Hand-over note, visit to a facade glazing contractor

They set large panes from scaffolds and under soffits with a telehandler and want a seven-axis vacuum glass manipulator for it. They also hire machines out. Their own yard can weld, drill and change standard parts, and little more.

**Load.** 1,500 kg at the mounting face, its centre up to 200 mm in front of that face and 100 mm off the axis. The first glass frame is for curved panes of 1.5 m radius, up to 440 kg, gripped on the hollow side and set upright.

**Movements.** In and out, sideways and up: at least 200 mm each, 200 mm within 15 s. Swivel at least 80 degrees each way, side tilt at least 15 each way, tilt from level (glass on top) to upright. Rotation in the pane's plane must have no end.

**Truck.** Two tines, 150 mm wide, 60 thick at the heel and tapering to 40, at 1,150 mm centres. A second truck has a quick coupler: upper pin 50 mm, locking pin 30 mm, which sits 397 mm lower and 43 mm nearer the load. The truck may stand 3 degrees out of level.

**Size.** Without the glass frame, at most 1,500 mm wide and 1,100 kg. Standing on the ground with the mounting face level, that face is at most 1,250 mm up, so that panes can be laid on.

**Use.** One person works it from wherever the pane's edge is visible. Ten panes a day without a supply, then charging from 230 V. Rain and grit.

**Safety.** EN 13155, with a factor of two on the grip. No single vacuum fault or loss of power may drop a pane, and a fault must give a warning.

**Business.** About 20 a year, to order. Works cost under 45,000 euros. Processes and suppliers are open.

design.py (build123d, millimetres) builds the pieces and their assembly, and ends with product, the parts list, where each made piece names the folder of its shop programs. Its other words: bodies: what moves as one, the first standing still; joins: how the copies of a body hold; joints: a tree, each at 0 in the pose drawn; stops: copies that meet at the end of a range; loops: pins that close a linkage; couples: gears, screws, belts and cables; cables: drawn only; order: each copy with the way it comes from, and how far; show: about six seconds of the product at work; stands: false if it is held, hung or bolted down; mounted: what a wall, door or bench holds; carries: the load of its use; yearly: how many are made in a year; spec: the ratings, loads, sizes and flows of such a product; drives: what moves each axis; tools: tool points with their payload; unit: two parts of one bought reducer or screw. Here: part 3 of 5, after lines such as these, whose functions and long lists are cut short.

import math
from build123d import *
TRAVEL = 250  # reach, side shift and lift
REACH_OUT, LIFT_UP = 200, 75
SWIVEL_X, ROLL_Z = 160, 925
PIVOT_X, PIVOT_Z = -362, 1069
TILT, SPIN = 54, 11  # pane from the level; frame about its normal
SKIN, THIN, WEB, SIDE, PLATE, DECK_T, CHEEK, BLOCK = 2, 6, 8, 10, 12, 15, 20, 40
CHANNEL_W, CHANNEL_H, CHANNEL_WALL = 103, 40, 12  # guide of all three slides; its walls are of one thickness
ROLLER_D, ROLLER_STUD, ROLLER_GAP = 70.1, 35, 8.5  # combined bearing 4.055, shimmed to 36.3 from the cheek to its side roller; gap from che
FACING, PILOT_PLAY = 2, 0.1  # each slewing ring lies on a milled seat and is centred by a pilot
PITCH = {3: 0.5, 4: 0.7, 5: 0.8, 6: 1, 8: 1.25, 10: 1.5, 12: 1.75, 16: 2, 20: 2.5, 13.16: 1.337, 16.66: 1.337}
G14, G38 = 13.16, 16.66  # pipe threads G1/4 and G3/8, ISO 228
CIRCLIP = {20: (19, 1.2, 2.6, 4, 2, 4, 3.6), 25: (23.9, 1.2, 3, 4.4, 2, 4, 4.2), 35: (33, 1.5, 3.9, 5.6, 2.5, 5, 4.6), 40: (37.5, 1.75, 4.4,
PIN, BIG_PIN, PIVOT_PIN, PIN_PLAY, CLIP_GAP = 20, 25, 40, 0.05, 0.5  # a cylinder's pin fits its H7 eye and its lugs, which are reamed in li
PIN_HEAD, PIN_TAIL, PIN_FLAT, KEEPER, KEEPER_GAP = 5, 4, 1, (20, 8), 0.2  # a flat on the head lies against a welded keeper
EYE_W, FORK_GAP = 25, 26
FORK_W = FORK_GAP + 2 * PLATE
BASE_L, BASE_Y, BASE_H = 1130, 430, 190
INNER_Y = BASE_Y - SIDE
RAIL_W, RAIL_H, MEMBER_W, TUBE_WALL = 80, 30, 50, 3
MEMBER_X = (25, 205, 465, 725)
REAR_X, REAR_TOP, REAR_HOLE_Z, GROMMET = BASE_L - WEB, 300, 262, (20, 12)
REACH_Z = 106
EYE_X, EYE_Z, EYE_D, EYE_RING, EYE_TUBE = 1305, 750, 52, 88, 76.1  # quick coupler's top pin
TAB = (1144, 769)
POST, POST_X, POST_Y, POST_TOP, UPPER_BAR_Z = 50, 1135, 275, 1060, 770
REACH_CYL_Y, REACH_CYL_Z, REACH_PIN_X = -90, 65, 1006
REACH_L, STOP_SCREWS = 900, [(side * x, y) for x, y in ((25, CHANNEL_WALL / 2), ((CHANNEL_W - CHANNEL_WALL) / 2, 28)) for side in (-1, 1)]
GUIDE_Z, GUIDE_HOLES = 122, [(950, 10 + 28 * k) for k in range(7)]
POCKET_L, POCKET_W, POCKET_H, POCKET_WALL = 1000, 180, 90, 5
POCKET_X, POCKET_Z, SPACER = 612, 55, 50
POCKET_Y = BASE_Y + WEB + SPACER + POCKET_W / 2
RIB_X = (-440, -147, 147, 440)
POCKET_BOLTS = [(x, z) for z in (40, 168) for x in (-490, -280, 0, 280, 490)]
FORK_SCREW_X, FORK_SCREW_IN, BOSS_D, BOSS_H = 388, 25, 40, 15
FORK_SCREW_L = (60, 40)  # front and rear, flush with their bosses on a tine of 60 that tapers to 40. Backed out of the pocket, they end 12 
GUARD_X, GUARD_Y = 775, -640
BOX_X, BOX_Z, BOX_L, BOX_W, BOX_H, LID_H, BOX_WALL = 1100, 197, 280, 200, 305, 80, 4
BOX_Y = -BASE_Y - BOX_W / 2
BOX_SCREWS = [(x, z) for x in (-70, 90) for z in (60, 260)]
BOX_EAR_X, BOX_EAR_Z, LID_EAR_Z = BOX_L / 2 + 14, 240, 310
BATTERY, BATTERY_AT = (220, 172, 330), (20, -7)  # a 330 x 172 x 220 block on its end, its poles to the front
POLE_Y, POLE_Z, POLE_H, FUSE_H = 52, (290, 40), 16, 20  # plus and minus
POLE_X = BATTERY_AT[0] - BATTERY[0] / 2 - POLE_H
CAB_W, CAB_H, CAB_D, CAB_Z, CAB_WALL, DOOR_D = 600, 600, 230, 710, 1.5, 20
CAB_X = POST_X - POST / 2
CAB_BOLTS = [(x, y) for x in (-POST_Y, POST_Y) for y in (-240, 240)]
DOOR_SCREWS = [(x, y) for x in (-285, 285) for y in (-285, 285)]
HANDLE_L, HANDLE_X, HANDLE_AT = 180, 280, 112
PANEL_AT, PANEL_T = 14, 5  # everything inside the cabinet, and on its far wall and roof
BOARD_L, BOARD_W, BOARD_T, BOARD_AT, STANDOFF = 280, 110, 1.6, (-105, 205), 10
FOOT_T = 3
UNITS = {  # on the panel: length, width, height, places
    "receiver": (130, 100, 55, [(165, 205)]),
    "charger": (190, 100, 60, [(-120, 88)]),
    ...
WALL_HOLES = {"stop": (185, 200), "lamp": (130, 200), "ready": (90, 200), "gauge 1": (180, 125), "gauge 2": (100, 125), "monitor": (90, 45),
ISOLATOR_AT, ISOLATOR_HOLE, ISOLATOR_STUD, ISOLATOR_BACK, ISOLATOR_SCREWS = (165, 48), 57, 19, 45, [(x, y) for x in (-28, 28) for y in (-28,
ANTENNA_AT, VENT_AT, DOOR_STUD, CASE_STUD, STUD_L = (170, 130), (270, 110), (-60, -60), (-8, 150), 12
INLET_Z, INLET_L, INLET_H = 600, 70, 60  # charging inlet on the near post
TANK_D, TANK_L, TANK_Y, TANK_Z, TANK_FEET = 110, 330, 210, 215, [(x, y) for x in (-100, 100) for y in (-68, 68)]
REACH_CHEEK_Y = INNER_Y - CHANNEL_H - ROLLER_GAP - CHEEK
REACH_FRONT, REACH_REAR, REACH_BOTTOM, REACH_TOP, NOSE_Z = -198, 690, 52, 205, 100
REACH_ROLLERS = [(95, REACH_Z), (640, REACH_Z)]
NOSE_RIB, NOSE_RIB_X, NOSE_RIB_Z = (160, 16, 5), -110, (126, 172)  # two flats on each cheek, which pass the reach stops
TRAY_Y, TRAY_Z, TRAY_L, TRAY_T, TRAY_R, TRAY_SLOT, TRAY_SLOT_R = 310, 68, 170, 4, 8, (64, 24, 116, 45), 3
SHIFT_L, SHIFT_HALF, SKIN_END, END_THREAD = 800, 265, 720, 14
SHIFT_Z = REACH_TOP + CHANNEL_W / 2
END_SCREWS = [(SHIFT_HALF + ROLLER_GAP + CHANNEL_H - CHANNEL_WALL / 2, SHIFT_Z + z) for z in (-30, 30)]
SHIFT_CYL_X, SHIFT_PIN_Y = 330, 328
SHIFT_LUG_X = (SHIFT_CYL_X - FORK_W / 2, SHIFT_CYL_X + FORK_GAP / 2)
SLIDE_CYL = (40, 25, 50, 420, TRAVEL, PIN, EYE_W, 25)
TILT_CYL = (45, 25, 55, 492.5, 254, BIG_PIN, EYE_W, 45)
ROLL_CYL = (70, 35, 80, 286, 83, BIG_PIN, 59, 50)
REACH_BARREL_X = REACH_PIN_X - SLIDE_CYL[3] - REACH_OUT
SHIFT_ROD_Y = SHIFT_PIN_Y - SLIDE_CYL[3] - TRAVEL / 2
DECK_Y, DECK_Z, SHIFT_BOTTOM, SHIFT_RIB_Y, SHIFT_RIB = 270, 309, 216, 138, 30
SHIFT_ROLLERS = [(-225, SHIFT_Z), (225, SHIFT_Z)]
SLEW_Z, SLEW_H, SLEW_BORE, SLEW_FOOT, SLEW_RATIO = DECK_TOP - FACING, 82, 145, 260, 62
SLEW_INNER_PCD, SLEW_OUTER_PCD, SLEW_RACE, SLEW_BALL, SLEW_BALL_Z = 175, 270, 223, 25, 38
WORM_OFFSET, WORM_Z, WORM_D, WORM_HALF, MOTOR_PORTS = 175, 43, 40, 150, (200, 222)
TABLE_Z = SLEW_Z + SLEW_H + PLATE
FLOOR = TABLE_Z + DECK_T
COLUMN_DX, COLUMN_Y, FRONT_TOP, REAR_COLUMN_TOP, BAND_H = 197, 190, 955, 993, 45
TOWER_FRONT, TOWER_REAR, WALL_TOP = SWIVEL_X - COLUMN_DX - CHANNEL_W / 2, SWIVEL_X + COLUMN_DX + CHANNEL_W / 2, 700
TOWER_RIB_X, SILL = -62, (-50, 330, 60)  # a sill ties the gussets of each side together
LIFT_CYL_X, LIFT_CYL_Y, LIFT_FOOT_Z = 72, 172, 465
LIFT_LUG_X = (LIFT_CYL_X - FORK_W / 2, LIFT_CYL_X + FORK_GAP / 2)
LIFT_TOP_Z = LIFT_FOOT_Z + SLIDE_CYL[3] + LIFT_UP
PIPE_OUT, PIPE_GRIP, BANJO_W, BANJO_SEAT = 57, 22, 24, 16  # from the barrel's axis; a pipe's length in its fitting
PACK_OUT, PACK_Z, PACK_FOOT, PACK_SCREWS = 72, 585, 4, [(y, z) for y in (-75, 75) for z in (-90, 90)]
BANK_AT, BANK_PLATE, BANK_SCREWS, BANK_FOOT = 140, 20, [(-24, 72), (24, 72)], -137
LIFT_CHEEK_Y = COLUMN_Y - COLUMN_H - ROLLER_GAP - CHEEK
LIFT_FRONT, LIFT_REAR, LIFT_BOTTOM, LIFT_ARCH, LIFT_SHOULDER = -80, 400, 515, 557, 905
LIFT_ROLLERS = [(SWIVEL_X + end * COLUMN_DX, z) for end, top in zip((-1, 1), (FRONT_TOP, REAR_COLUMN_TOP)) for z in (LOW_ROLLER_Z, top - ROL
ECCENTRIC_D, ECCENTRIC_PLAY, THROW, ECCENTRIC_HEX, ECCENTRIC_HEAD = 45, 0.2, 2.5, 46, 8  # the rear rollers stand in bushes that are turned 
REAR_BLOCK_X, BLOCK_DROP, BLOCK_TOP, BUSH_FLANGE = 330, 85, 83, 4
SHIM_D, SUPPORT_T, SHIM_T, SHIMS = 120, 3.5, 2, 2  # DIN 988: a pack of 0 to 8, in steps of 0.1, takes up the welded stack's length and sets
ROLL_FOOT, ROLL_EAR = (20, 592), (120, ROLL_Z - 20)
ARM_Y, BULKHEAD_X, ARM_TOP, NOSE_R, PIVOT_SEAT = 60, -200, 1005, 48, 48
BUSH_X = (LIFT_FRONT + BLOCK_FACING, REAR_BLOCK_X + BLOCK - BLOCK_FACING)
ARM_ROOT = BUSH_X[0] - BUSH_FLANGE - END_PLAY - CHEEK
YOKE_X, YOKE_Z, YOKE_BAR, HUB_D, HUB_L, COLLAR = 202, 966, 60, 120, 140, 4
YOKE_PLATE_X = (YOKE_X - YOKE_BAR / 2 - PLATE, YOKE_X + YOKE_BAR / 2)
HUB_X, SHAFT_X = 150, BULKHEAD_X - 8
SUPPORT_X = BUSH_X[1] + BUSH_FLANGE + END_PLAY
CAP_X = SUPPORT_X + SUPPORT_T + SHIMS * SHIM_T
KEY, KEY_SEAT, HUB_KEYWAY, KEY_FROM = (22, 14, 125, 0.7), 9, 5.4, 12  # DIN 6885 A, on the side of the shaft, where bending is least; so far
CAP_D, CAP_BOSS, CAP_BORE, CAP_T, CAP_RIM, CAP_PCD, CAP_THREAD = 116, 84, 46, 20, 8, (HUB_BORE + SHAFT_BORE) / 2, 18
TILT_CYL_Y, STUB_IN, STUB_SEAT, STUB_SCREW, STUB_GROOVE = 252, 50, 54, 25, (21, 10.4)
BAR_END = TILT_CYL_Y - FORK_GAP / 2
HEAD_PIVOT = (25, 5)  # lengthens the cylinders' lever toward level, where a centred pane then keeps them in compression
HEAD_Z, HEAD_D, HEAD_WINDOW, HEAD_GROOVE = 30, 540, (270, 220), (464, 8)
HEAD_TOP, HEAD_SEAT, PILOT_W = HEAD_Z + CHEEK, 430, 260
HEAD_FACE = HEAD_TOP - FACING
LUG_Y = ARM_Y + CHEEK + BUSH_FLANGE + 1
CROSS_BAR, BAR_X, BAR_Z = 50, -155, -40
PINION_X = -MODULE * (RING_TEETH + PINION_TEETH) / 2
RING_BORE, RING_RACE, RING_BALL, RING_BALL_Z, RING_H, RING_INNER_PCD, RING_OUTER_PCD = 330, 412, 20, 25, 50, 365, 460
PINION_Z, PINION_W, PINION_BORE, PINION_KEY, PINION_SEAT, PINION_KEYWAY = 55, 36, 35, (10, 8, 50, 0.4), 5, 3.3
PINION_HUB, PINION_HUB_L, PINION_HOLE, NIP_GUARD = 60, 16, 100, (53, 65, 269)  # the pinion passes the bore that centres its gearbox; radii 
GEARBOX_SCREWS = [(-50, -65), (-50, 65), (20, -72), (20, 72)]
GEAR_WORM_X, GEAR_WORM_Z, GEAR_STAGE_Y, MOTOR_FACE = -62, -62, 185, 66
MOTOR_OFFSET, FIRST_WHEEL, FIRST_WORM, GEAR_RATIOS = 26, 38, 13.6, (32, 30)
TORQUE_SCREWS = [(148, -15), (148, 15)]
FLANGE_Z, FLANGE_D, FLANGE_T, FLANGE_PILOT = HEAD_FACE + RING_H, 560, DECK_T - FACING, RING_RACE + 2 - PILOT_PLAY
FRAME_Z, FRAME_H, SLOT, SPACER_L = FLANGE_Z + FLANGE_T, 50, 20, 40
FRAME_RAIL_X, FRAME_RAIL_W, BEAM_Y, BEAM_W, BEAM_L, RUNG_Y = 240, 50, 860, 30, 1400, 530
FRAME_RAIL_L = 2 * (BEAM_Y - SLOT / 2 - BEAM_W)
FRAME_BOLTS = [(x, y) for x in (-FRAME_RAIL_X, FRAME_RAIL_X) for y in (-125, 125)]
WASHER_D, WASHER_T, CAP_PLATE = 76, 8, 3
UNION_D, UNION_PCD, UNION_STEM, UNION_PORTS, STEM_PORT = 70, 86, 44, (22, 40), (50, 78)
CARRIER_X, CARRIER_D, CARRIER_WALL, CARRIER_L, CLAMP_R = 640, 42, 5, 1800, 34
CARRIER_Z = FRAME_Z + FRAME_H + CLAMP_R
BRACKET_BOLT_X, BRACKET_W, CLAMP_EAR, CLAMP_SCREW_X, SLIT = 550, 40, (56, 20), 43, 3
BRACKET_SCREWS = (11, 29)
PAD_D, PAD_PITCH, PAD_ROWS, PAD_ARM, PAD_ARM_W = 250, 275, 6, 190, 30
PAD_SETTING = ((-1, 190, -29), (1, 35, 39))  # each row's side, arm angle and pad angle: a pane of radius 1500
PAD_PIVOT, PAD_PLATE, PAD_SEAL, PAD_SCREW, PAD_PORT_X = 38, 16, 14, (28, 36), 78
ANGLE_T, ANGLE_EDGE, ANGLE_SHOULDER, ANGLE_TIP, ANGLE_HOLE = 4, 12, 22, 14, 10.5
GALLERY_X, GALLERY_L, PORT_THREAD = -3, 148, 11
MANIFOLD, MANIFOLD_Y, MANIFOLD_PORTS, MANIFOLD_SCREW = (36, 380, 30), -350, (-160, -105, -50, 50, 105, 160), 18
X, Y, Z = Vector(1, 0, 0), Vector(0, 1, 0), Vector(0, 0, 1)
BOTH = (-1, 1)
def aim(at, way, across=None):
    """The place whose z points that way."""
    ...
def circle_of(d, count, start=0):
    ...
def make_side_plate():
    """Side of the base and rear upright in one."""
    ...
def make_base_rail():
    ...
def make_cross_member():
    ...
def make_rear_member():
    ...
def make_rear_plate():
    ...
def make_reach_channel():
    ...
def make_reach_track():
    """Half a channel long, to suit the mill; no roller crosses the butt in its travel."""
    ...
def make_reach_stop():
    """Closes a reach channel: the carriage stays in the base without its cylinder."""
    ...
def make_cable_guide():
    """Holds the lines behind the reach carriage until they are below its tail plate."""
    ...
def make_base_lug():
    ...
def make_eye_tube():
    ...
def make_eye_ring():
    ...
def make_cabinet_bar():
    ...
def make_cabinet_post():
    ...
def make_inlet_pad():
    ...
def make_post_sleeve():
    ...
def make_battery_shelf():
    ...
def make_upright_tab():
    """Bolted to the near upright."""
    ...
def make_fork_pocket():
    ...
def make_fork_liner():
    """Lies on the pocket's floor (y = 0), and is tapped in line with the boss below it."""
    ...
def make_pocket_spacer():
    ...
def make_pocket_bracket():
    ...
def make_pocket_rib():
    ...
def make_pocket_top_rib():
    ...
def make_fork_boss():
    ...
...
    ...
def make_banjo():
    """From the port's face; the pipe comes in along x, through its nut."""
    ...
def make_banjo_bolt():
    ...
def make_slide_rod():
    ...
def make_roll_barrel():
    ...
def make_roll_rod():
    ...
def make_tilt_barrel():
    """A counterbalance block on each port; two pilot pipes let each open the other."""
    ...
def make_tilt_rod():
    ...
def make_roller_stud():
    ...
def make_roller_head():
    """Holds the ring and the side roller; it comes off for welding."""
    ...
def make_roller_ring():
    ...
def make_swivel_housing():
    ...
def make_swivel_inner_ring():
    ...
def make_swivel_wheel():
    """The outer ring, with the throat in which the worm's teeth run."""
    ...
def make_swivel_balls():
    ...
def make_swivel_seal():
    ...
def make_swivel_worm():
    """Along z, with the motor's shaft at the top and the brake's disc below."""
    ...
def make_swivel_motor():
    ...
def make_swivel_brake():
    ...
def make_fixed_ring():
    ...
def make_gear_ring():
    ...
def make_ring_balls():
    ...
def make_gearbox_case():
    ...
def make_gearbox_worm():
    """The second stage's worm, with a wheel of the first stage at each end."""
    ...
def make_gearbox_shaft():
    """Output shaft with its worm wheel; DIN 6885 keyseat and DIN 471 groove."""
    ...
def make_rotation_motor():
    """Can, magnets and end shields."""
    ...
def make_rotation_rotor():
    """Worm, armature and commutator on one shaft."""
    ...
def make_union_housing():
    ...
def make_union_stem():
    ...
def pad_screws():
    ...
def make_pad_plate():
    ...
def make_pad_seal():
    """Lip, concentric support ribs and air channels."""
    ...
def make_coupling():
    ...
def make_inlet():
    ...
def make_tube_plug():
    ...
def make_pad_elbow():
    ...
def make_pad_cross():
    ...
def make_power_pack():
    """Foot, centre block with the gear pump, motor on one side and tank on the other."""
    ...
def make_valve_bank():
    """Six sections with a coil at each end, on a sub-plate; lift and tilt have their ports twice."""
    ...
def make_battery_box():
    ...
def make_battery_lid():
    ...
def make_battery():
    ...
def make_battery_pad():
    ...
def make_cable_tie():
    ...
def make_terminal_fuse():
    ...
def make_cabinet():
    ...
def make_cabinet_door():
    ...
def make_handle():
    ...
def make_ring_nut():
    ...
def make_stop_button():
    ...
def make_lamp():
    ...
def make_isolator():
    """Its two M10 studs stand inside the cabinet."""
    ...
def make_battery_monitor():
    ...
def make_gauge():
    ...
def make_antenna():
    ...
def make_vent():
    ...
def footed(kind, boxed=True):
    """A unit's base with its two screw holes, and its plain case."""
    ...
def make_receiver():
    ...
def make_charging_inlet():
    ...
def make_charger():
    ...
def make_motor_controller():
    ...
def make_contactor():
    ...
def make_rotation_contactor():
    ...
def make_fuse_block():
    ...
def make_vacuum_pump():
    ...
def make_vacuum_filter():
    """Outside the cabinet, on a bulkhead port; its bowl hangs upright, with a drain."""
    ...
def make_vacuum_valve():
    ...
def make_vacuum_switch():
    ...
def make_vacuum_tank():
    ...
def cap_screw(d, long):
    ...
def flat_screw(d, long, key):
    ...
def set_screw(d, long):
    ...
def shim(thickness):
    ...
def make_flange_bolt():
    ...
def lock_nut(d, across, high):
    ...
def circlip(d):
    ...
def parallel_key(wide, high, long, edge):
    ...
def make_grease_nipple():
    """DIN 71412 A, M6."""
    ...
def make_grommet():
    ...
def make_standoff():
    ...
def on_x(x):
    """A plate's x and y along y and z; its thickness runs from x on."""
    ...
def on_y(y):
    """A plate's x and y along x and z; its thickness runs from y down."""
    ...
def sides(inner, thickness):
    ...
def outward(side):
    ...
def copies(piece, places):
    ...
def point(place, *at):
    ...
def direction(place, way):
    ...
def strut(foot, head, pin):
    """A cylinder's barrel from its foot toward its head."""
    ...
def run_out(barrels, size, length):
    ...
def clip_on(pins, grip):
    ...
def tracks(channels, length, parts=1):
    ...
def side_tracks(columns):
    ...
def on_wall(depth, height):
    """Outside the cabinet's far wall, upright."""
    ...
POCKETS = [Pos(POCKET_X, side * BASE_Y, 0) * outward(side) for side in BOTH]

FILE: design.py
BOSSES = [p * aim((side * end * FORK_SCREW_X, POCKET_Y - BASE_Y - FORK_SCREW_IN, POCKET_Z), -Z) for side, p in zip(BOTH, POCKETS) for end in BOTH]  # front and rear
LINERS = [p * aim((side * end * FORK_SCREW_X, POCKET_Y - BASE_Y, POCKET_Z + POCKET_WALL), X, Y) for side, p in zip(BOTH, POCKETS) for end in BOTH]
REACH_CHANNELS = [aim((0, side * INNER_Y, REACH_Z), X, Z * side) for side in BOTH]
SHIFT_CHANNELS = [aim((SWIVEL_X + end * (SHIFT_HALF + ROLLER_GAP + CHANNEL_H), -SHIFT_L / 2, SHIFT_Z), Y, Z * -end) for end in BOTH]
FRONT_COLUMNS, REAR_COLUMNS = [[Pos(SWIVEL_X + end * COLUMN_DX, side * COLUMN_Y, FLOOR) * outward(-side) for side in BOTH] for end in BOTH]
BOX = Pos(BOX_X, BOX_Y, BOX_Z)
PLUS, MINUS = [BOX * aim((POLE_X, BATTERY_AT[1] + POLE_Y, BOX_WALL + z), -X, Z) for z in POLE_Z]
BATTERY_PADS = [Pos(*BATTERY_AT, BOX_WALL + BATTERY[2]), aim((BATTERY_AT[0] + BATTERY[0] / 2, BATTERY_AT[1], 160), X, Z), aim((-30, BATTERY_AT[1] + BATTERY[1] / 2, 160), Y, Z)]
TIE_AT = (1000, -368, 865)
CABINET = aim((CAB_X, 0, CAB_Z), -X, -Y)
PANEL = CABINET * Pos(0, 0, PANEL_AT + PANEL_T)
DOOR = CABINET * Pos(0, 0, CAB_D + DOOR_D)
INLET = aim((POST_X + POST / 2 + THIN, -POST_Y, INLET_Z), X, Z)
TANKS = [aim((REAR_X, side * TANK_Y, TANK_Z), -X, -Y) for side in BOTH]
SLEW = Pos(SWIVEL_X, 0, SLEW_Z)
WORM = SLEW * aim((0, -WORM_OFFSET, WORM_Z), X, Y)
PACK = aim((TOWER_REAR + WEB, 0, PACK_Z), X, Y)
SHAFT = aim((SHAFT_X, 0, ROLL_Z), X, Z)
HINGE = Vector(PIVOT_X, 0, PIVOT_Z)
HEAD = Pos(HINGE) * Rot(0, -TILT, 0) * Pos(-HEAD_PIVOT[0], 0, -HEAD_PIVOT[1])
GEARBOX = HEAD * Pos(PINION_X, 0, HEAD_Z)
MOTORS = [GEARBOX * aim((GEAR_WORM_X + MOTOR_FACE, side * GEAR_STAGE_Y, GEAR_WORM_Z + MOTOR_OFFSET), X) for side in BOTH]
FRAME = HEAD * Rot(0, 0, SPIN)
NORMAL, SLOPE, ACROSS, ALONG = direction(HEAD, Z), direction(HEAD, X), direction(FRAME, X), direction(FRAME, Y)
FRAME_MID = FRAME_Z + FRAME_H / 2
TWIN = [(side, half) for side in BOTH for half in BOTH]

REACH_CYL = strut((REACH_BARREL_X, REACH_CYL_Y, REACH_CYL_Z), (REACH_PIN_X, REACH_CYL_Y, REACH_CYL_Z), -Z)
SHIFT_CYL = strut((SHIFT_CYL_X, SHIFT_PIN_Y, SHIFT_Z), (SHIFT_CYL_X, SHIFT_ROD_Y, SHIFT_Z), -X)
LIFT_CYLS = [strut((LIFT_CYL_X, side * LIFT_CYL_Y, LIFT_FOOT_Z), (LIFT_CYL_X, side * LIFT_CYL_Y, LIFT_TOP_Z), X) for side in BOTH]
BANJOS = [c * aim((cylinder_ports(SLIDE_CYL)[1], PIPE_OUT - BANJO_W / 2, 0), Y, -X) for c in LIFT_CYLS]
PIPES = [Pos(point(b, BANJO_SEAT, 0, BANJO_W / 2)) for b in BANJOS]
ROLL_ENDS = [Vector(YOKE_X, *ROLL_FOOT), Vector(YOKE_X, *ROLL_EAR)]
TILT_ENDS = [(Vector(YOKE_X, side * TILT_CYL_Y, YOKE_Z), point(HEAD, BAR_X, side * TILT_CYL_Y, BAR_Z)) for side in BOTH]
ROLL_BARREL, TILT_BARRELS = strut(*ROLL_ENDS, -X), [strut(*ends, -Y) for ends in TILT_ENDS]
ROLL_LENGTH, TILT_LENGTH = (ROLL_ENDS[1] - ROLL_ENDS[0]).length, (TILT_ENDS[0][1] - TILT_ENDS[0][0]).length

PINS = [*[aim((x, REACH_CYL_Y, REACH_CYL_Z + FORK_W / 2), Z, X * way) for x, way in ((REACH_PIN_X, 1), (REACH_BARREL_X, -1))],
        aim((SHIFT_CYL_X + FORK_W / 2, SHIFT_PIN_Y, SHIFT_Z), X, -Z), aim((SHIFT_LUG_X[0], SHIFT_ROD_Y, SHIFT_Z), -X, Z),
        *[aim((LIFT_CYL_X + FORK_W / 2, side * LIFT_CYL_Y, z), X, way) for z, way in ((LIFT_FOOT_Z, -Z), (LIFT_TOP_Z, Z)) for side in BOTH]]
ROLL_PINS = [aim((YOKE_PLATE_X[0], *at), -X, -Y) for at in (ROLL_FOOT, ROLL_EAR)]
PIVOT = HEAD * aim((HEAD_PIVOT[0], -LUG_Y - CHEEK, HEAD_PIVOT[1]), -Y, -X)
ROLLERS = [*[aim((x, side * (REACH_CHEEK_Y + CHEEK), z), Y * side) for side in BOTH for x, z in REACH_ROLLERS],
           *[aim((SWIVEL_X + side * SHIFT_HALF, y, z), X * side) for side in BOTH for y, z in SHIFT_ROLLERS],
           *[aim((x, side * (LIFT_CHEEK_Y + CHEEK), z), Y * side) for side in BOTH for x, z in LIFT_ROLLERS]]
ECCENTRICS = [aim((x, side * LIFT_CHEEK_Y, z + THROW), Y * side, X * -side) for side in BOTH for x, z in LIFT_ROLLERS[2:]]
STUBS = [*[Pos(YOKE_X, 0, YOKE_Z) * aim((0, side * BAR_END, 0), Y * side, Z) for side in BOTH], *[HEAD * aim((BAR_X, side * BAR_END, BAR_Z), Y * side, -Z) for side in BOTH]]
MANIFOLDS = [FRAME * Pos(side * (FRAME_RAIL_X + SLOT / 2 + FRAME_RAIL_W), MANIFOLD_Y, FRAME_MID) * outward(side) for side in BOTH]
BRACKETS = [FRAME * Pos(side * CARRIER_X, end * BEAM_Y, CARRIER_Z) * outward(side) * on_y(BRACKET_W / 2) for side, end in TWIN]
PAD_Y = [(k - (PAD_ROWS - 1) / 2) * PAD_PITCH for k in range(PAD_ROWS)]

PAD_ARMS = [FRAME * aim((side * CARRIER_X, y - side * PAD_ARM_W / 2, CARRIER_Z), Y * side, direction(Rot(0, arm, 0), X)) for side, arm, _ in PAD_SETTING for y in PAD_Y]
PADS = [FRAME * Pos(side * CARRIER_X, y, CARRIER_Z) * Rot(0, arm, 0) * Pos(PAD_ARM, 0, 0) * Rot(0, pad - arm, 0) * Pos(0, 0, PAD_PIVOT) * outward(side) for side, arm, pad in PAD_SETTING for y in PAD_Y]
FED = (2, 3)  # the pads of a row that its manifold feeds; each feeds the next but one on both sides
PAD_FITTINGS = [p * aim((PAD_PORT_X, 0, 0), -Z, X * (BOTH[k // PAD_ROWS] * math.copysign(1, PAD_Y[k % PAD_ROWS]))) for k, p in enumerate(PADS)]
DEVICES = {**{name: on_wall(*at) for name, at in WALL_HOLES.items()}, "antenna": CABINET * aim((ANTENNA_AT[0], CAB_H / 2, ANTENNA_AT[1]), Y), "vent": DOOR * Pos(*VENT_AT)}
ISOLATOR = on_wall(*ISOLATOR_AT)


def on_panel(kind):
    return [PANEL * Pos(*at) for at in UNITS[kind][3]]


if __name__ == "__main__":
    assembly = Compound(children=[
        *copies(make_side_plate(), sides(INNER_Y, SIDE)),  # Side plate
        *copies(make_base_rail(), [aim((0, side * (INNER_Y - RAIL_W / 2), RAIL_H / 2), X, Y) for side in BOTH]),  # Base rail
        *copies(make_cross_member(), [aim((x, RAIL_W - INNER_Y, RAIL_H / 2), Y, -X) for x in MEMBER_X]),  # Cross member
        aim((BASE_L - RAIL_W / 2, RAIL_W - INNER_Y, RAIL_H / 2), Y, -X) * make_rear_member(),  # Rear member
        on_x(REAR_X) * make_rear_plate(),  # Rear plate
        *copies(make_reach_channel(), REACH_CHANNELS),  # Reach channel
        *copies(make_reach_track(), tracks(REACH_CHANNELS, REACH_L, 2)),  # Reach track
        *copies(make_reach_stop(), [c * Pos(0, 0, -WEB) for c in REACH_CHANNELS]),  # Reach stop
        *copies(cap_screw(6, 20), [c * aim((x, y, -WEB), -Z) for c in REACH_CHANNELS for x, y in STOP_SCREWS]),  # Stop screw
        Pos(0, 0, GUIDE_Z) * make_cable_guide(),  # Cable guide
        *copies(make_base_lug(), [Pos(REACH_PIN_X, REACH_CYL_Y, REACH_CYL_Z + z) * Rot(0, 0, 90) for z in (-FORK_W / 2, FORK_GAP / 2)]),  # Base lug
        aim((EYE_X, -INNER_Y, EYE_Z), Y) * make_eye_tube(),  # Eye tube
        *copies(make_eye_ring(), [aim((EYE_X, side * BASE_Y, EYE_Z), Y * side) for side in BOTH]),  # Eye ring
        *copies(make_cabinet_bar(), [aim((x, -INNER_Y, z), Y, -X) for x, z in ((POST_X, REAR_TOP + POST / 2), (POST_X + POST, UPPER_BAR_Z))]),  # Cabinet bar
        *copies(make_cabinet_post(), [Pos(POST_X, side * POST_Y, REAR_TOP + POST) for side in BOTH]),  # Cabinet post
        *copies(make_post_sleeve(), [CABINET * Pos(*at, -POST) for at in CAB_BOLTS]),  # Post sleeve
        INLET * Pos(0, 0, -THIN) * make_inlet_pad(),  # Inlet pad
        *copies(make_grommet(), [Pos(REAR_X, 0, REAR_HOLE_Z) * Rot(0, 90, 0), *[Pos(*at, GUIDE_Z) for at in GUIDE_HOLES]]),  # Grommet
        Pos(BOX_X, -BASE_Y, BOX_Z - WEB) * make_battery_shelf(),  # Battery shelf
        on_y(-BASE_Y) * Pos(*TAB) * make_upright_tab(),  # Upright tab
        *copies(make_fork_pocket(), [p * aim((-POCKET_L / 2, POCKET_Y - BASE_Y, POCKET_Z + POCKET_H / 2), X, Y) for p in POCKETS]),  # Fork pocket
        *copies(make_pocket_spacer(), [p * aim((-POCKET_L / 2, WEB + SPACER / 2, POCKET_Z + SPACER / 2), X, Y) for p in POCKETS]),  # Pocket spacer
        *copies(make_pocket_bracket(), [p * on_y(WEB) for p in POCKETS]),  # Pocket bracket
        *copies(make_pocket_rib(), [p * on_x(x - WEB / 2) for p in POCKETS for x in RIB_X]),  # Pocket rib
        *copies(make_pocket_top_rib(), [p * on_x(x - DECK_T / 2) for p in POCKETS for x in RIB_X]),  # Pocket top rib
        *copies(make_fork_boss(), BOSSES),  # Fork boss
        *copies(make_fork_liner(), LINERS),  # Fork liner
        *copies(set_screw(20, FORK_SCREW_L[1]), [p * Pos(0, 0, BOSS_H) for p in BOSSES[1::2]]),  # Fork screw
        *copies(set_screw(20, FORK_SCREW_L[0]), [p * Pos(0, 0, BOSS_H) for p in BOSSES[::2]]),  # Front fork screw
        Pos(GUARD_X, 0, POCKET_Z + POCKET_H) * on_y(GUARD_Y) * make_box_guard(),  # Box guard
        *copies(make_flange_bolt(), [*[p * aim((x, WEB, z), Y) for p in POCKETS for x, z in POCKET_BOLTS], aim((TAB[0], -BASE_Y - WEB, TAB[1]), -Y)]),  # Flange bolt
        BOX * make_battery_box(),  # Battery box
        BOX * make_battery_lid(),  # Battery lid
        BOX * Pos(*BATTERY_AT, BOX_WALL) * make_battery(),  # Battery
        *copies(make_battery_pad(), [BOX * p for p in BATTERY_PADS]),  # Battery pad
        PLUS * make_terminal_fuse(),  # Terminal fuse
        Pos(TIE_AT) * Rot(0, 0, -90) * make_cable_tie(),  # Cable tie
        *copies(cap_screw(8, 16), [BOX * aim((x, BOX_W / 2 - BOX_WALL, z), -Y) for x, z in BOX_SCREWS]),  # Box screw
        *copies(cap_screw(8, 90), [BOX * Pos(side * BOX_EAR_X, -BOX_W / 2 + 30, LID_EAR_Z) for side in BOTH]),  # Lid screw
        *copies(make_vacuum_tank(), TANKS),  # Vacuum tank
        *copies(cap_screw(8, 12), [t * Pos(x, y, 4) for t in TANKS for x, y in TANK_FEET]),  # Tank screw
        CABINET * make_cabinet(),  # Cabinet
        CABINET * Pos(0, 0, CAB_D) * make_cabinet_door(),  # Cabinet door
        *copies(cap_screw(6, 30), [DOOR * Pos(*at) for at in DOOR_SCREWS]),  # Door screw
        *copies(make_handle(), handles := [CABINET * aim((side * HANDLE_X, CAB_H / 2, HANDLE_AT), Y, Z) for side in BOTH]),  # Handle
        *copies(cap_screw(8, 16), [h * aim((end * HANDLE_L / 2, 0, -CAB_WALL), -Z) for h in handles for end in BOTH]),  # Handle screw
        CABINET * Pos(0, 0, PANEL_AT) * make_panel(),  # Panel
        *copies(cap_screw(8, 80), [PANEL * Pos(*at) for at in CAB_BOLTS]),  # Cabinet bolt
        *copies(lock_nut(8, 13, 9.2), [CABINET * aim((x, y, -POST), -Z) for x, y in CAB_BOLTS]),  # Cabinet nut
        PANEL * Pos(*BOARD_AT, STANDOFF) * make_driver_board(),  # Driver board
        *copies(make_standoff(), [PANEL * Pos(*at) for at in board_posts()]),  # Standoff
        *copies(cap_screw(3, 6), [PANEL * Pos(*at, STANDOFF + BOARD_T) for at in board_posts()]),  # Board screw
        *copies(make_receiver(), on_panel("receiver")),  # Radio receiver
        *copies(make_charger(), on_panel("charger")),  # Charger
        *copies(make_motor_controller(), on_panel("controller")),  # Motor controller
        *copies(make_contactor(), on_panel("contactor")),  # Contactor
        *copies(make_rotation_contactor(), on_panel("rotation")),  # Rotation contactor
        *copies(make_fuse_block(), on_panel("fuses")),  # Fuse block
        *copies(footed("breaker"), on_panel("breaker")),  # Mains breaker
        *copies(footed("earth"), on_panel("earth")),  # Earth bar
        *copies(footed("cell"), on_panel("cell")),  # Alarm cell
        *copies(make_vacuum_pump(), on_panel("pump")),  # Vacuum pump
        *copies(make_vacuum_valve(), on_panel("valve")),  # Vacuum valve
        *copies(make_vacuum_switch(), on_panel("switch")),  # Vacuum switch
        *copies(make_vacuum_switch(), on_panel("warning")),  # Warning switch
        *copies(cap_screw(4, 8), [PANEL * Pos(*at, FOOT_T) for kind in UNITS for at in feet(kind)]),  # Panel screw
        INLET * make_charging_inlet(),  # Charging inlet
        *copies(cap_screw(4, 8), [INLET * Pos(side * (INLET_L / 2 + 7), 0, FOOT_T) for side in BOTH]),  # Inlet screw
        DEVICES["stop"] * make_stop_button(),  # Stop button
        DEVICES["lamp"] * make_lamp(),  # Warning lamp
        DEVICES["ready"] * make_lamp(),  # Ready lamp
        DEVICES["monitor"] * make_battery_monitor(),  # Battery monitor
        ISOLATOR * make_isolator(),  # Isolator
        *copies(cap_screw(4, 8), [ISOLATOR * aim((x, y, -CAB_WALL), -Z) for x, y in ISOLATOR_SCREWS]),  # Isolator screw
        *copies(make_gauge(), [DEVICES[f"gauge {k}"] for k in (1, 2)]),  # Vacuum gauge
        *copies(make_vacuum_filter(), [DEVICES[f"filter {k}"] for k in (1, 2)]),  # Vacuum filter
        DEVICES["antenna"] * make_antenna(),  # Antenna
        DEVICES["vent"] * make_vent(),  # Cabinet vent
        *copies(make_ring_nut(), [d * aim((0, 0, -CAB_WALL), -Z) for d in DEVICES.values()]),  # Ring nut

        *copies(make_reach_cheek(), sides(REACH_CHEEK_Y, CHEEK)),  # Reach cheek
        *copies(make_nose_rib(), [face * Pos(NOSE_RIB_X, z) for face in sides(REACH_CHEEK_Y + CHEEK, NOSE_RIB[2]) for z in NOSE_RIB_Z]),  # Nose rib
        on_x(REACH_FRONT) * make_nose_plate(),  # Nose plate
        Pos(REACH_FRONT + WEB, 0, TRAY_Z) * make_nose_tray(),  # Nose tray
        on_x(SHIFT_LUG_X[0]) * make_reach_web(),  # Reach web
        on_x(REACH_REAR - 2 * WEB) * make_tail_plate(),  # Tail plate
        Pos(REACH_BARREL_X, REACH_CYL_Y, REACH_CYL_Z - FORK_W / 2) * Rot(0, 0, -90) * make_reach_lug(),  # Reach lug
        Pos(0, 0, REACH_CYL_Z + FORK_GAP / 2) * make_thrust_plate(),  # Thrust plate
        Pos(0, 0, REACH_TOP - SKIN) * make_reach_skin(),  # Reach skin
        on_x(SHIFT_LUG_X[1]) * Pos(SHIFT_PIN_Y, SHIFT_Z) * make_anchor_lug(),  # Anchor lug
        *copies(make_shift_channel(), SHIFT_CHANNELS),  # Shift channel
        *copies(make_shift_track(), tracks(SHIFT_CHANNELS, SHIFT_L, 2)),  # Shift track
        *copies(make_end_plate(), [Pos(SWIVEL_X, side * (SHIFT_L + WEB) / 2, 0) * outward(end) * on_y(WEB / 2) for side, end in TWIN]),  # End plate
        *copies(cap_screw(6, 20), [aim((SWIVEL_X + end * x, side * (SHIFT_L / 2 + WEB), z), Y * side) for side, end in TWIN for x, z in END_SCREWS]),  # End screw
        *copies(make_roller_stud(), ROLLERS),  # Roller stud
        *copies(make_roller_ring(), ROLLERS),  # Roller ring
        *copies(make_roller_head(), ROLLERS),  # Roller head
        *copies(make_slide_barrel(), [REACH_CYL, SHIFT_CYL]),  # Slide barrel
        *copies(make_lift_barrel(), LIFT_CYLS),  # Lift barrel
        *copies(make_slide_rod(), [REACH_CYL * Pos(REACH_OUT, 0, 0), SHIFT_CYL * Pos(TRAVEL / 2, 0, 0), *[c * Pos(LIFT_UP, 0, 0) for c in LIFT_CYLS]]),  # Slide rod
        *copies(make_cylinder_pin(), PINS),  # Cylinder pin
        *copies(circlip(PIN), clip_on(PINS, FORK_W)),  # Pin circlip
        *copies(make_pin_keeper(), [p * aim((d / 2 + PIN_FLAT + KEEPER_GAP, 0, PIN_HEAD / 2), X, Y) for d, pins in ((PIN, PINS), (BIG_PIN, ROLL_PINS), (PIVOT_PIN, [PIVOT])) for p in pins]),  # Pin keeper

        *copies(make_shift_cheek(), cheeks := [on_x(SWIVEL_X - SHIFT_HALF), on_x(SWIVEL_X + SHIFT_HALF - CHEEK)]),  # Shift cheek
        *copies(make_swivel_stop(), cheeks),  # Swivel stop
        *copies(make_shift_rib(), sides(SHIFT_RIB_Y, SHIFT_RIB)),  # Shift rib
        *copies(make_shift_lug(), [on_x(x) * Pos(SHIFT_ROD_Y, SHIFT_Z) * Rot(0, 0, 180) for x in SHIFT_LUG_X]),  # Shift lug
        Pos(SWIVEL_X, 0, DECK_Z) * make_deck(),  # Deck
        SLEW * make_swivel_housing(),  # Swivel housing
        SLEW * make_swivel_inner_ring(),  # Swivel inner ring
        SLEW * make_swivel_balls(),  # Swivel balls
        SLEW * make_swivel_wheel(),  # Swivel wheel
        SLEW * make_swivel_seal(),  # Swivel seal
        WORM * make_swivel_worm(),  # Swivel worm
        WORM * make_swivel_motor(),  # Swivel motor
        WORM * make_swivel_brake(),  # Swivel brake
        *copies(cap_screw(16, 55), [aim((SWIVEL_X + x, y, DECK_Z), -Z) for x, y in inner_ring_bolts()]),  # Deck screw

        aim((SWIVEL_X, 0, TABLE_Z), -Z, X) * make_swivel_spacer(),  # Swivel spacer
        Pos(SWIVEL_X, 0, TABLE_Z) * make_turntable(),  # Turntable
        *copies(flat_screw(16, 50, 10), [Pos(SWIVEL_X + x, y, FLOOR) for x, y in circle_of(SLEW_OUTER_PCD, 16)]),  # Table screw
        *copies(make_front_column(), FRONT_COLUMNS),  # Front column
        *copies(make_front_track(), tracks(FRONT_COLUMNS, FRONT_TOP - FLOOR)),  # Front track
        *copies(make_front_side_track(), side_tracks(FRONT_COLUMNS)),  # Front side track
        *copies(make_rear_column(), REAR_COLUMNS),  # Rear column
        *copies(make_rear_track(), tracks(REAR_COLUMNS, REAR_COLUMN_TOP - FLOOR)),  # Rear track
        *copies(make_rear_side_track(), side_tracks(REAR_COLUMNS)),  # Rear side track
        *copies(make_column_band(), [p * Pos(SWIVEL_X - COLUMN_DX, FRONT_TOP) for p in sides(COLUMN_Y, THIN)]),  # Column band
        *copies(make_rear_band(), [p * Pos(SWIVEL_X + COLUMN_DX, REAR_COLUMN_TOP) for p in sides(COLUMN_Y, THIN)]),  # Rear band
        *copies(make_front_gusset(), sides(COLUMN_Y, WEB)),  # Front gusset
        *copies(make_rear_gusset(), sides(COLUMN_Y, WEB)),  # Rear gusset
        *copies(make_tower_rib(), [Pos(TOWER_RIB_X, side * (COLUMN_Y + WEB), FLOOR) * outward(side) * on_x(-WEB / 2) for side in BOTH]),  # Tower rib
        *copies(make_tower_sill(), sides(COLUMN_Y + WEB, SIDE)),  # Tower sill
        on_y(SHIFT_HALF) * Pos(SWIVEL_X, TABLE_Z) * make_swivel_dog(),  # Swivel dog
        on_x(TOWER_FRONT - WEB) * make_front_wall(),  # Front wall
        on_x(TOWER_REAR) * make_rear_wall(),  # Rear wall
        *copies(make_foot_lug(), [on_x(x) * Pos(side * LIFT_CYL_Y, LIFT_FOOT_Z) for side in BOTH for x in LIFT_LUG_X]),  # Foot lug
        *copies(make_oil_pipe(), PIPES),  # Oil pipe
        *copies(make_banjo(), BANJOS),  # Banjo
        *copies(make_banjo_bolt(), [b * Pos(0, 0, BANJO_W) for b in BANJOS]),  # Banjo bolt
        PACK * make_power_pack(),  # Power pack
        PACK * make_valve_bank(),  # Valve bank
        *copies(cap_screw(8, 12), [PACK * Pos(*at, PACK_FOOT) for at in PACK_SCREWS]),  # Pack screw
        *copies(cap_screw(10, 35), [PACK * Pos(*at, BANK_AT + BANK_PLATE) for at in BANK_SCREWS]),  # Bank screw

        *copies(make_lift_cheek(), sides(LIFT_CHEEK_Y, CHEEK)),  # Lift cheek
        *copies(make_eccentric_bush(), ECCENTRICS),  # Eccentric bush
        *copies(make_bearing_block(), [aim((x, 0, ROLL_Z), X * end, Y * end) for x, end in zip((LIFT_FRONT + BLOCK, REAR_BLOCK_X), BOTH)]),  # Bearing block
        *copies(make_roll_beam(), [on_x(x) for x in YOKE_PLATE_X]),  # Roll beam
        *copies(make_lift_lug(), [Pos(x + PLATE / 2, side * LIFT_CYL_Y, LIFT_TOP_Z) * outward(side) * on_x(-PLATE / 2) for side in BOTH for x in LIFT_LUG_X]),  # Lift lug
        *copies(make_roll_bush(), [aim((x, 0, ROLL_Z), X * end, Z) for x, end in zip(BUSH_X, BOTH)]),  # Roll bush
        ROLL_BARREL * make_roll_barrel(),  # Roll barrel
        *copies(make_roll_rod(), run_out([ROLL_BARREL], ROLL_CYL, ROLL_LENGTH)),  # Roll rod
        *copies(make_roll_pin(), ROLL_PINS),  # Roll pin
        *copies(circlip(BIG_PIN), clip_on(ROLL_PINS, YOKE_BAR + 2 * PLATE)),  # Roll circlip

        SHAFT * make_roll_shaft(),  # Roll shaft
        *copies(make_arm_plate(), sides(ARM_Y, CHEEK)),  # Arm plate
        on_x(ARM_ROOT) * Pos(0, ROLL_Z) * make_root_plate(),  # Root plate
        on_x(BULKHEAD_X) * Pos(0, ROLL_Z) * make_bulkhead(),  # Bulkhead
        Pos(0, 0, ARM_TOP - THIN) * make_arm_cover(),  # Arm cover
        *copies(make_pivot_bush(), [aim((PIVOT_X, side * (ARM_Y + CHEEK), PIVOT_Z), Y * side) for side in BOTH]),  # Pivot bush
        SHAFT * key_seat() * parallel_key(*KEY),  # Yoke key
        aim((HUB_X, 0, ROLL_Z), X, -Y) * make_yoke_hub(),  # Yoke hub
        *copies(make_yoke_plate(), [on_x(x) * Pos(0, ROLL_Z) for x in YOKE_PLATE_X]),  # Yoke plate
        *copies(make_yoke_bar(), [s * Rot(180, 0, 0) for s in STUBS[:2]]),  # Yoke bar
        aim((HUB_X + HUB_L, 0, ROLL_Z), X) * make_roll_spacer(),  # Roll spacer
        aim((SUPPORT_X, 0, ROLL_Z), X) * shim(SUPPORT_T),  # Support ring
        *copies(shim(SHIM_T), [aim((SUPPORT_X + SUPPORT_T + k * SHIM_T, 0, ROLL_Z), X) for k in range(SHIMS)]),  # Shim ring
        SHAFT * Pos(0, 0, CAP_X - SHAFT_X) * make_end_cap(),  # End cap
        *copies(cap_screw(8, 35), [SHAFT * Pos(x, y, CAP_X - SHAFT_X + CAP_T) for x, y in circle_of(CAP_PCD, 6)]),  # Cap screw
        *copies(make_stub_pin(), [s * Pos(0, 0, FORK_GAP) for s in STUBS]),  # Stub pin
        *copies(set_screw(10, 12), [s * aim((STUB_GROOVE[0] / 2 + 12, 0, -STUB_SCREW), X) for s in STUBS]),  # Stub screw
        *copies(make_tilt_barrel(), TILT_BARRELS),  # Tilt barrel
        *copies(make_tilt_rod(), run_out(TILT_BARRELS, TILT_CYL, TILT_LENGTH)),  # Tilt rod

        HEAD * Pos(0, 0, HEAD_Z) * make_head_plate(),  # Head plate
        HEAD * Pos(PINION_X, 0, HEAD_TOP) * make_pinion_guard(),  # Pinion guard
        *copies(make_head_lug(), [HEAD * p for p in sides(LUG_Y, CHEEK)]),  # Head lug
        HEAD * aim((BAR_X, 0, BAR_Z), Y, -Z) * make_cross_bar(),  # Cross bar
        PIVOT * make_pivot_pin(),  # Pivot pin
        *copies(circlip(PIVOT_PIN), clip_on([PIVOT], 2 * (LUG_Y + CHEEK))),  # Pivot circlip
        *copies(make_grease_nipple(), [*[Pos(x + BLOCK / 2, 0, ROLL_Z + BLOCK_TOP) for x in (LIFT_FRONT, REAR_BLOCK_X)], *[PIVOT * aim(end, -way) for end, way, _ in pivot_grease_ways()]]),  # Grease nipple
        HEAD * Pos(0, 0, HEAD_FACE) * make_fixed_ring(),  # Fixed ring
        HEAD * Pos(0, 0, HEAD_FACE) * make_ring_balls(),  # Ring balls
        FRAME * Pos(0, 0, HEAD_FACE) * make_gear_ring(),  # Gear ring
        *copies(cap_screw(12, 40), [HEAD * Pos(x, y, HEAD_FACE + 25) for x, y in circle_of(RING_INNER_PCD, 12, 15)]),  # Ring screw
        GEARBOX * make_gearbox_case(),  # Gearbox case
        GEARBOX * make_gearbox_worm(),  # Gearbox worm
        GEARBOX * make_gearbox_shaft(),  # Gearbox shaft
        *copies(make_rotation_motor(), MOTORS),  # Rotation motor
        *copies(make_rotation_rotor(), MOTORS),  # Rotation rotor

        *copies(cap_screw(10, 35), [GEARBOX * Pos(*at, CHEEK) for at in GEARBOX_SCREWS]),  # Gearbox screw
        HEAD * Pos(PINION_X, 0, PINION_Z) * make_pinion(),  # Pinion
        HEAD * aim((PINION_X + PINION_BORE / 2 - PINION_SEAT, 0, PINION_Z + (PINION_W - PINION_HUB_L) / 2), X, Z) * parallel_key(*PINION_KEY),  # Pinion key
        HEAD * Pos(PINION_X, 0, PINION_Z + PINION_W + 0.15) * circlip(PINION_BORE),  # Pinion circlip
        HEAD * Pos(0, 0, HEAD_TOP) * make_torque_arm(),  # Torque arm
        *copies(cap_screw(8, 20), [HEAD * Pos(*at, HEAD_TOP + WEB) for at in TORQUE_SCREWS]),  # Torque arm screw
        HEAD * Pos(0, 0, FRAME_Z) * make_union_stem(),  # Union stem

        FRAME * Pos(0, 0, FRAME_Z) * make_union_housing(),  # Union housing
        *copies(cap_screw(6, 20), [FRAME * Pos(x, y, FRAME_Z + 8) for x, y in circle_of(UNION_PCD, 4, 45)]),  # Union screw
        FRAME * Pos(0, 0, FLANGE_Z - FACING) * make_flange(),  # Flange
        *copies(flat_screw(12, 35, 8), [FRAME * Pos(x, y, FRAME_Z) for x, y in circle_of(RING_OUTER_PCD, 12, 15)]),  # Flange screw
        *copies(make_frame_rail(), [FRAME * aim((side * FRAME_RAIL_X + half * (SLOT + FRAME_RAIL_W) / 2, -FRAME_RAIL_L / 2, FRAME_MID), Y, -X) for side, half in TWIN]),  # Frame rail
        *copies(make_cross_beam(), beams := [FRAME * aim((CAP_PLATE - BEAM_L / 2, end * BEAM_Y + half * (SLOT + BEAM_W) / 2, FRAME_MID), X, Y) for end, half in TWIN]),  # Cross beam
        *copies(make_beam_cap(), [b * Pos(0, 0, z) for z in (-CAP_PLATE, BEAM_L - 2 * CAP_PLATE) for b in beams]),  # Beam cap
        *copies(make_rung(), [FRAME * aim((SLOT / 2 + FRAME_RAIL_W - FRAME_RAIL_X, end * RUNG_Y, FRAME_MID), X, -Y) for end in BOTH]),  # Rung
        *copies(make_slot_spacer(), [*[FRAME * Pos(side * FRAME_RAIL_X, y, FRAME_MID) for side in BOTH for y in (-RUNG_Y, 0, RUNG_Y)],
                                     *[FRAME * Pos(x, end * BEAM_Y, FRAME_MID) * Rot(0, 0, 90) for end in BOTH for x in (SPACER_L - BEAM_L / 2, -FRAME_RAIL_X, FRAME_RAIL_X, BEAM_L / 2 - SPACER_L)]]),  # Slot spacer
        *copies(make_manifold_pad(), [m * aim((0, 0, 0), X, -Z) for m in MANIFOLDS]),  # Manifold pad
        MANIFOLDS[0] * Pos(SIDE + MANIFOLD[0] / 2, 0, 0) * make_manifold(),  # Red manifold
        MANIFOLDS[1] * Pos(SIDE + MANIFOLD[0] / 2, 0, 0) * make_manifold(),  # Blue manifold
        *copies(cap_screw(6, 45), [m * aim((SIDE + MANIFOLD[0], end * MANIFOLD_SCREW, 0), X) for m in MANIFOLDS for end in BOTH]),  # Manifold screw
        *copies(make_coupling(), [m * aim((SIDE + MANIFOLD[0], y, 0), X) for m in MANIFOLDS for y in MANIFOLD_PORTS]),  # Coupling
        *copies(make_inlet(), [m * aim((SIDE + MANIFOLD[0] / 2 + GALLERY_X, end * MANIFOLD[1] / 2, 0), Y * end) for m in MANIFOLDS for end in BOTH]),  # Inlet
        *copies(make_clamp_washer(), washers := [*[FRAME * Pos(*at, FRAME_Z + FRAME_H) for at in FRAME_BOLTS], *[FRAME * aim((side * BRACKET_BOLT_X, end * BEAM_Y, FRAME_Z), -Z) for side, end in TWIN]]),  # Clamp washer
        *copies(cap_screw(12, 70), [w * Pos(0, 0, WASHER_T) for w in washers[:4]]),  # Frame bolt
        *copies(cap_screw(12, 80), [w * Pos(0, 0, WASHER_T) for w in washers[4:]]),  # Bracket bolt
        *copies(make_tube_bracket(), BRACKETS),  # Tube bracket
        *copies(make_carrier_tube(), [FRAME * aim((side * CARRIER_X, -CARRIER_L / 2, CARRIER_Z), Y) for side in BOTH]),  # Carrier tube
        *copies(make_tube_plug(), [FRAME * aim((side * CARRIER_X, end * CARRIER_L / 2, CARRIER_Z), Y * end) for side, end in TWIN]),  # Tube plug
        *copies(make_pad_arm(), PAD_ARMS),  # Pad arm
        *copies(cap_screw(8, 35), [a * aim((-CLAMP_SCREW_X, CLAMP_EAR[1], PAD_ARM_W / 2), Y) for a in PAD_ARMS]),  # Clamp screw
        *copies(cap_screw(10, 45), [b * aim((CLAMP_SCREW_X, CLAMP_EAR[1], z), Y) for b in BRACKETS for z in BRACKET_SCREWS]),  # Bracket screw
        *copies(make_pad_plate(), PADS),  # Pad plate
        *copies(make_pad_seal(), PADS),  # Pad seal
        *copies(make_pad_elbow(), [f for k, f in enumerate(PAD_FITTINGS) if k % PAD_ROWS not in FED]),  # Pad elbow
        *copies(make_pad_cross(), [f for k, f in enumerate(PAD_FITTINGS) if k % PAD_ROWS in FED]),  # Pad cross
        *copies(make_pad_angle(), [p * aim((0, half * PAD_ARM_W / 2, 0), -Z, X * -half) for p in PADS for half in BOTH]),  # Pad angle
        *copies(cap_screw(8, 16), [p * aim((x, y, -ANGLE_T), -Z) for p in PADS for x, y in pad_screws()]),  # Pad screw
        *copies(cap_screw(10, 55), [p * aim((0, -PAD_ARM_W / 2 - ANGLE_T, -PAD_PIVOT), -Y) for p in PADS]),  # Pad bolt
        *copies(lock_nut(10, 16, 11.4), [p * aim((0, PAD_ARM_W / 2 + ANGLE_T, -PAD_PIVOT), Y) for p in PADS]),  # Pad nut
    ])


# The product: pieces

YELLOW, S355, BRONZE, PIN_STEEL, ALUMINIUM = "#e6b30e paint", "structural steel S355", "phosphor bronze", "alloy steel 42CrMo4", "aluminium 6061-T6"
BLACK_ANODISED, S235, S690, WEAR_STEEL = "#19191b anodised aluminium", "mild steel S235", "structural steel S690", "wear steel 450 HB"


def made(material, finish, *names):
    return {name: {"folder": name.lower().replace(" ", "_"), "material": material, "finish": finish} for name in names}


def bought(name, material, finish, grams, *threads):
    return {"bought": name, "material": material, "finish": finish, "grams": grams, **({"threads": list(threads)} if threads else {})}


def thread(male, d, at, way, long):
    return {"male": male, "d": d, "pitch": PITCH.get(d, 1.5), "from": list(at), "to": list(Vector(at) + way * long)}


def tapped_at(d, points, z, way, long):
    return [thread(False, d, (x, y, z), way, long) for x, y in points]


SLIDE_NAME = "hydraulic cylinder 40/25 x 250, spherical eyes for 20 mm pins, 180 bar, with a double counterbalance valve"
TILT_NAME = "hydraulic cylinder 45/25 x 254, stainless, spherical eyes for 25 mm pins, 180 bar, with a counterbalance valve for each side"
ROLL_NAME = "hydraulic cylinder 70/35 x 83, spherical eyes for 25 mm pins, 180 bar, with a double counterbalance valve"
ROLLER_NAME = "combined bearing 70.1 x 44, weld-in stud 35, side roller set by shims, 51 kN static radial and 18 kN axial"
SLEW_NAME = "worm slewing drive 223, reducer 62:1, 4795 N m, with orbital oil motor and spring brake"
RING_NAME = "ball slewing ring bearing 330 x 530, external gear module 5, 104 teeth"
GEARBOX_NAME = "double worm gear motor, gearbox 960:1, 400 N m, self-locking, two motors 12 V 200 W"
UNION_NAME = "rotary union for vacuum, two passages of 8"
PAD_NAME = "vacuum pad 250 for curved glass, EPDM lip on an aluminium plate"
WALL_THREAD = thread(True, 22, (0, 0, 0), -Z, 12)
# Screws without a lock nut go in with medium threadlocker, but for the clamps and the covers.
SCREWS = {"Box screw": "M8x16", "Lid screw": "M8x90", "Tank screw": "M8x12", "Door screw": "M6x30", "Handle screw": "M8x16", "Cabinet bolt": "M8x80", "Board screw": "M3x6", "Panel screw": "M4x8",
          "End screw": "M6x20", "Stop screw": "M6x20", "Isolator screw": "M4x8", "Deck screw": "M16x55", "Pack screw": "M8x12", "Bank screw": "M10x35", "Inlet screw": "M4x8", "Cap screw": "M8x35", "Ring screw": "M12x40", "Gearbox screw": "M10x35", "Torque arm screw": "M8x20",
          "Union screw": "M6x20", "Manifold screw": "M6x45", "Frame bolt": "M12x70", "Bracket bolt": "M12x80", "Clamp screw": "M8x35", "Bracket screw": "M10x45", "Pad screw": "M8x16", "Pad bolt": "M10x55"}

pieces = {
    **made(S355, YELLOW, "Side plate", "Base rail", "Cross member", "Rear member", "Rear plate", "Reach channel", "Reach stop", "Cable guide", "Base lug", "Eye tube", "Eye ring", "Cabinet bar", "Cabinet post", "Post sleeve", "Inlet pad", "Battery shelf", "Upright tab",
           "Fork pocket", "Pocket spacer", "Pocket bracket", "Pocket rib", "Pocket top rib", "Fork boss", "Fork liner", "Box guard",
           "Reach cheek", "Nose rib", "Nose plate", "Nose tray", "Reach web", "Tail plate", "Reach lug", "Thrust plate", "Reach skin", "Anchor lug", "Shift channel", "End plate", "Shift cheek", "Shift rib", "Shift lug", "Deck", "Swivel stop",
           "Swivel spacer", "Turntable", "Front column", "Rear column", "Column band", "Rear band", "Front gusset", "Rear gusset", "Tower rib", "Tower sill", "Swivel dog", "Front wall", "Rear wall", "Foot lug",
           "Lift cheek", "Eccentric bush", "Bearing block", "Roll beam", "Lift lug", "Roll shaft", "Root plate", "Bulkhead", "Yoke hub", "Yoke plate", "Yoke bar", "Roll spacer", "End cap",
           "Head plate", "Pinion guard", "Head lug", "Cross bar", "Flange", "Frame rail", "Cross beam", "Beam cap", "Rung", "Slot spacer", "Manifold pad", "Pin keeper"),
    **made(S690, YELLOW, "Arm plate", "Arm cover"),  # 580 MPa under the doubled load
    **made(WEAR_STEEL, YELLOW, "Reach track", "Shift track", "Front track", "Rear track", "Front side track", "Rear side track"),
    **made(S355, "zinc steel", "Torque arm", "Clamp washer"),
    **made(S355, "chrome", "Carrier tube"),
    **made(S235, "zinc steel", "Oil pipe"),
    **made(S235, "black paint", "Pad angle"),
    **made("aluminium 5052-H32", "aluminium", "Panel"),
    **made(PIN_STEEL, "zinc steel", "Cylinder pin", "Roll pin", "Pivot pin", "Stub pin"),
    **made(PIN_STEEL, "blackened steel", "Pinion"),
    **made(BRONZE, "bronze", "Roll bush", "Pivot bush"),
    **made(ALUMINIUM, BLACK_ANODISED, "Tube bracket", "Pad arm"),
    "Red manifold": {"folder": "manifold", "material": ALUMINIUM, "finish": "#a8202a anodised aluminium"},
    "Blue manifold": {"folder": "manifold", "material": ALUMINIUM, "finish": "#1c2a4a anodised aluminium"},
    **made("FR4", "green plastic", "Driver board"),
    **{name: {"bought": "ISO4762 " + size, "finish": "zinc steel"} for name, size in SCREWS.items()},
    "Flange screw": {"bought": "ISO10642 M12x35"},
    **{name: {"bought": f"ISO4026 M20x{long}", "finish": "blackened steel"} for name, long in zip(("Front fork screw", "Fork screw"), FORK_SCREW_L)},
    "Stub screw": {"bought": "ISO4026 M10x12"},
    "Cabinet nut": {"bought": "ISO7040 M8"},
    "Pad nut": {"bought": "ISO7040 M10"},
    "Table screw": bought("countersunk socket screw M16 x 50, class 10.9", "steel", "zinc steel", 95, thread(True, 16, (0, 0, -9), -Z, 41)),
    "Flange bolt": bought("hex flange bolt M10 x 20, class 10.9, zinc flake, DIN 6921", "steel, class 10.9", "zinc steel", 27, thread(True, 10, (0, 0, -3), -Z, 17)),
    "Grease nipple": bought("grease nipple M6, DIN 71412 A, straight", "steel", "zinc steel", 3, thread(True, 6, (0, 0, 0), -Z, 5.5)),
    "Grommet": {**bought("rubber grommet for a 20 mm hole, 20 x 12, 8 mm panel", "rubber EPDM", "black rubber", 5), "flexible": True},
    "Standoff": bought("hexagon standoff M3 x 10, male-female, brass", "brass", "brass", 2, thread(True, 3, (0, 0, 0), -Z, 6), thread(False, 3, (0, 0, STANDOFF), -Z, 7)),
    **{name: bought(f"shaft circlip DIN 471 {d} x {CIRCLIP[d][1]}, groove {CIRCLIP[d][0]} x {CIRCLIP[d][1] + 0.1:g}", "spring steel", "blackened spring steel", grams)
       for name, d, grams in (("Pin circlip", PIN, 1.3), ("Roll circlip", BIG_PIN, 1.9), ("Pinion circlip", PINION_BORE, 4), ("Pivot circlip", PIVOT_PIN, 6))},
    "Yoke key": bought("parallel key DIN6885 A 22 x 14 x 125, steel C45", "steel C45", "bright steel", 290),
    "Support ring": bought("support ring DIN 988 S 100 x 120 x 3.5", "spring steel", "blackened steel", 95),
    "Shim ring": bought("shim ring DIN 988 100 x 120 x 2", "steel", "bright steel", 54),
    "Pinion key": bought("parallel key DIN6885 A 10 x 8 x 50, steel C45", "steel C45", "bright steel", 30),
    "Roller stud": bought(ROLLER_NAME, "mild steel C22", "bright steel", 370),
    "Roller head": bought(ROLLER_NAME, "steel", "bright steel", 50),
    "Roller ring": bought(ROLLER_NAME, "bearing steel", "bright steel", 400),
    "Slide barrel": bought(SLIDE_NAME, "steel", YELLOW, 3500),
    "Lift barrel": bought(SLIDE_NAME, "steel", YELLOW, 3700, thread(False, G14, (cylinder_ports(SLIDE_CYL)[1], PIPE_OUT - BANJO_W / 2, 0), -Y, 14)),
    "Banjo": bought("banjo fitting 10L with cutting ring and nut, ISO 8434-1, for a G1/4 bolt", "steel", "zinc steel", 85),
    "Banjo bolt": bought("banjo bolt G1/4 with sealing rings", "steel", "zinc steel", 40, thread(True, G14, (0, 0, -BANJO_W), -Z, 11)),
    "Slide rod": bought(SLIDE_NAME, "steel, hard chromed", "chrome", 1850),
    "Roll barrel": bought(ROLL_NAME, "steel", YELLOW, 5200),
    "Roll rod": bought(ROLL_NAME, "steel, hard chromed", "chrome", 3500),
    "Tilt barrel": bought(TILT_NAME, "stainless steel", "stainless steel", 4900),
    "Tilt rod": bought(TILT_NAME, "steel, hard chromed", "chrome", 2550),
    "Swivel housing": bought(SLEW_NAME, "cast iron", "black paint", 16000),
    "Swivel inner ring": bought(SLEW_NAME, "hardened steel", "bright steel", 7000, *tapped_at(16, inner_ring_bolts(), 10, Z, 30)),
    "Swivel balls": bought(SLEW_NAME, "bearing steel", "bright steel", 1600),
    "Swivel wheel": bought(SLEW_NAME, "hardened steel", "blackened steel", 19500, *tapped_at(16, circle_of(SLEW_OUTER_PCD, 16), SLEW_H, -Z, 26)),
    "Swivel seal": bought(SLEW_NAME, "rubber NBR", "black rubber", 50),
    "Swivel worm": bought(SLEW_NAME, "hardened steel", "bright steel", 3300),
    "Swivel motor": bought(SLEW_NAME, "cast iron", "black paint", 6000),
    "Swivel brake": bought(SLEW_NAME, "steel", "black paint", 700),
    "Fixed ring": bought(RING_NAME, "hardened steel", YELLOW, 13000),
    "Ring balls": bought(RING_NAME, "bearing steel", "bright steel", 1250),
    "Gear ring": bought(RING_NAME, "hardened steel", "blackened steel", 24500, *tapped_at(12, circle_of(RING_OUTER_PCD, 12, 15), RING_H, -Z, 24)),
    "Gearbox case": bought(GEARBOX_NAME, "aluminium", "#7d7f80 paint", 10500, *tapped_at(10, GEARBOX_SCREWS, 0, -Z, 18)),
    "Gearbox worm": bought(GEARBOX_NAME, "hardened steel", "bright steel", 1200),
    "Gearbox shaft": bought(GEARBOX_NAME, "steel", "bright steel", 3000),
    "Rotation motor": bought(GEARBOX_NAME, "steel", "#4f5b66 paint", 950),
    "Rotation rotor": bought(GEARBOX_NAME, "steel", "copper", 750),
    "Union housing": bought(UNION_NAME, "aluminium", BLACK_ANODISED, 650),
    "Union stem": bought(UNION_NAME, "stainless steel", "blackened steel", 900),
    "Pad plate": bought(PAD_NAME, "aluminium", "black paint", 1400, *tapped_at(8, pad_screws(), 0, Z, 14), *tapped_at(G14, [(PAD_PORT_X, 0)], 0, Z, 10)),
    "Pad seal": bought(PAD_NAME, "rubber EPDM", "black rubber", 400),
    "Pad elbow": bought("push-in swivel elbow G1/4 for 8 mm hose", "brass", "nickel", 40, thread(True, G14, (0, 0, 0), -Z, 8)),
    "Pad cross": bought("push-in swivel cross G1/4 for three 8 mm hoses", "brass", "nickel", 60, thread(True, G14, (0, 0, 0), -Z, 8)),
    "Coupling": bought("self-closing vacuum coupling G1/4 for 8 mm hose", "brass", "nickel", 50, thread(True, G14, (0, 0, 0), -Z, 8)),
    "Tube plug": bought("tube plug for 42 x 5", "rubber EPDM", "black rubber", 10),
    "Inlet": bought("push-in fitting G3/8 for 8 mm hose", "brass", "nickel", 35, thread(True, G38, (0, 0, 0), -Z, 8)),
    "Power pack": bought("hydraulic power pack 12 V 1600 W, 4 l/min at 160 bar, 3 l tank, relief valve and filter", "steel", "black paint", 17200, *tapped_at(10, BANK_SCREWS, BANK_AT, -Z, 18)),
    "Valve bank": bought("bank of six proportional 4/3 valves NG4, coils 12 V 12 W, metering in, with load-sensing unloader and port reliefs (the swivel's at 140 bar), on a sub-plate with 25-pole plug", "steel", "#9aa3ab paint", 11500),
    "Charging inlet": bought("surface appliance inlet 230 V 16 A with cover, IP44", "PA6", "blue plastic", 140),
    "Battery box": bought("battery box 280 x 200 x 305", "HDPE", "black plastic", 1500, *tapped_at(8, [(side * BOX_EAR_X, -BOX_W / 2 + 30) for side in BOTH], BOX_EAR_Z, -Z, 24)),
    "Battery lid": bought("battery box lid 288 x 204", "HDPE", "black plastic", 550),
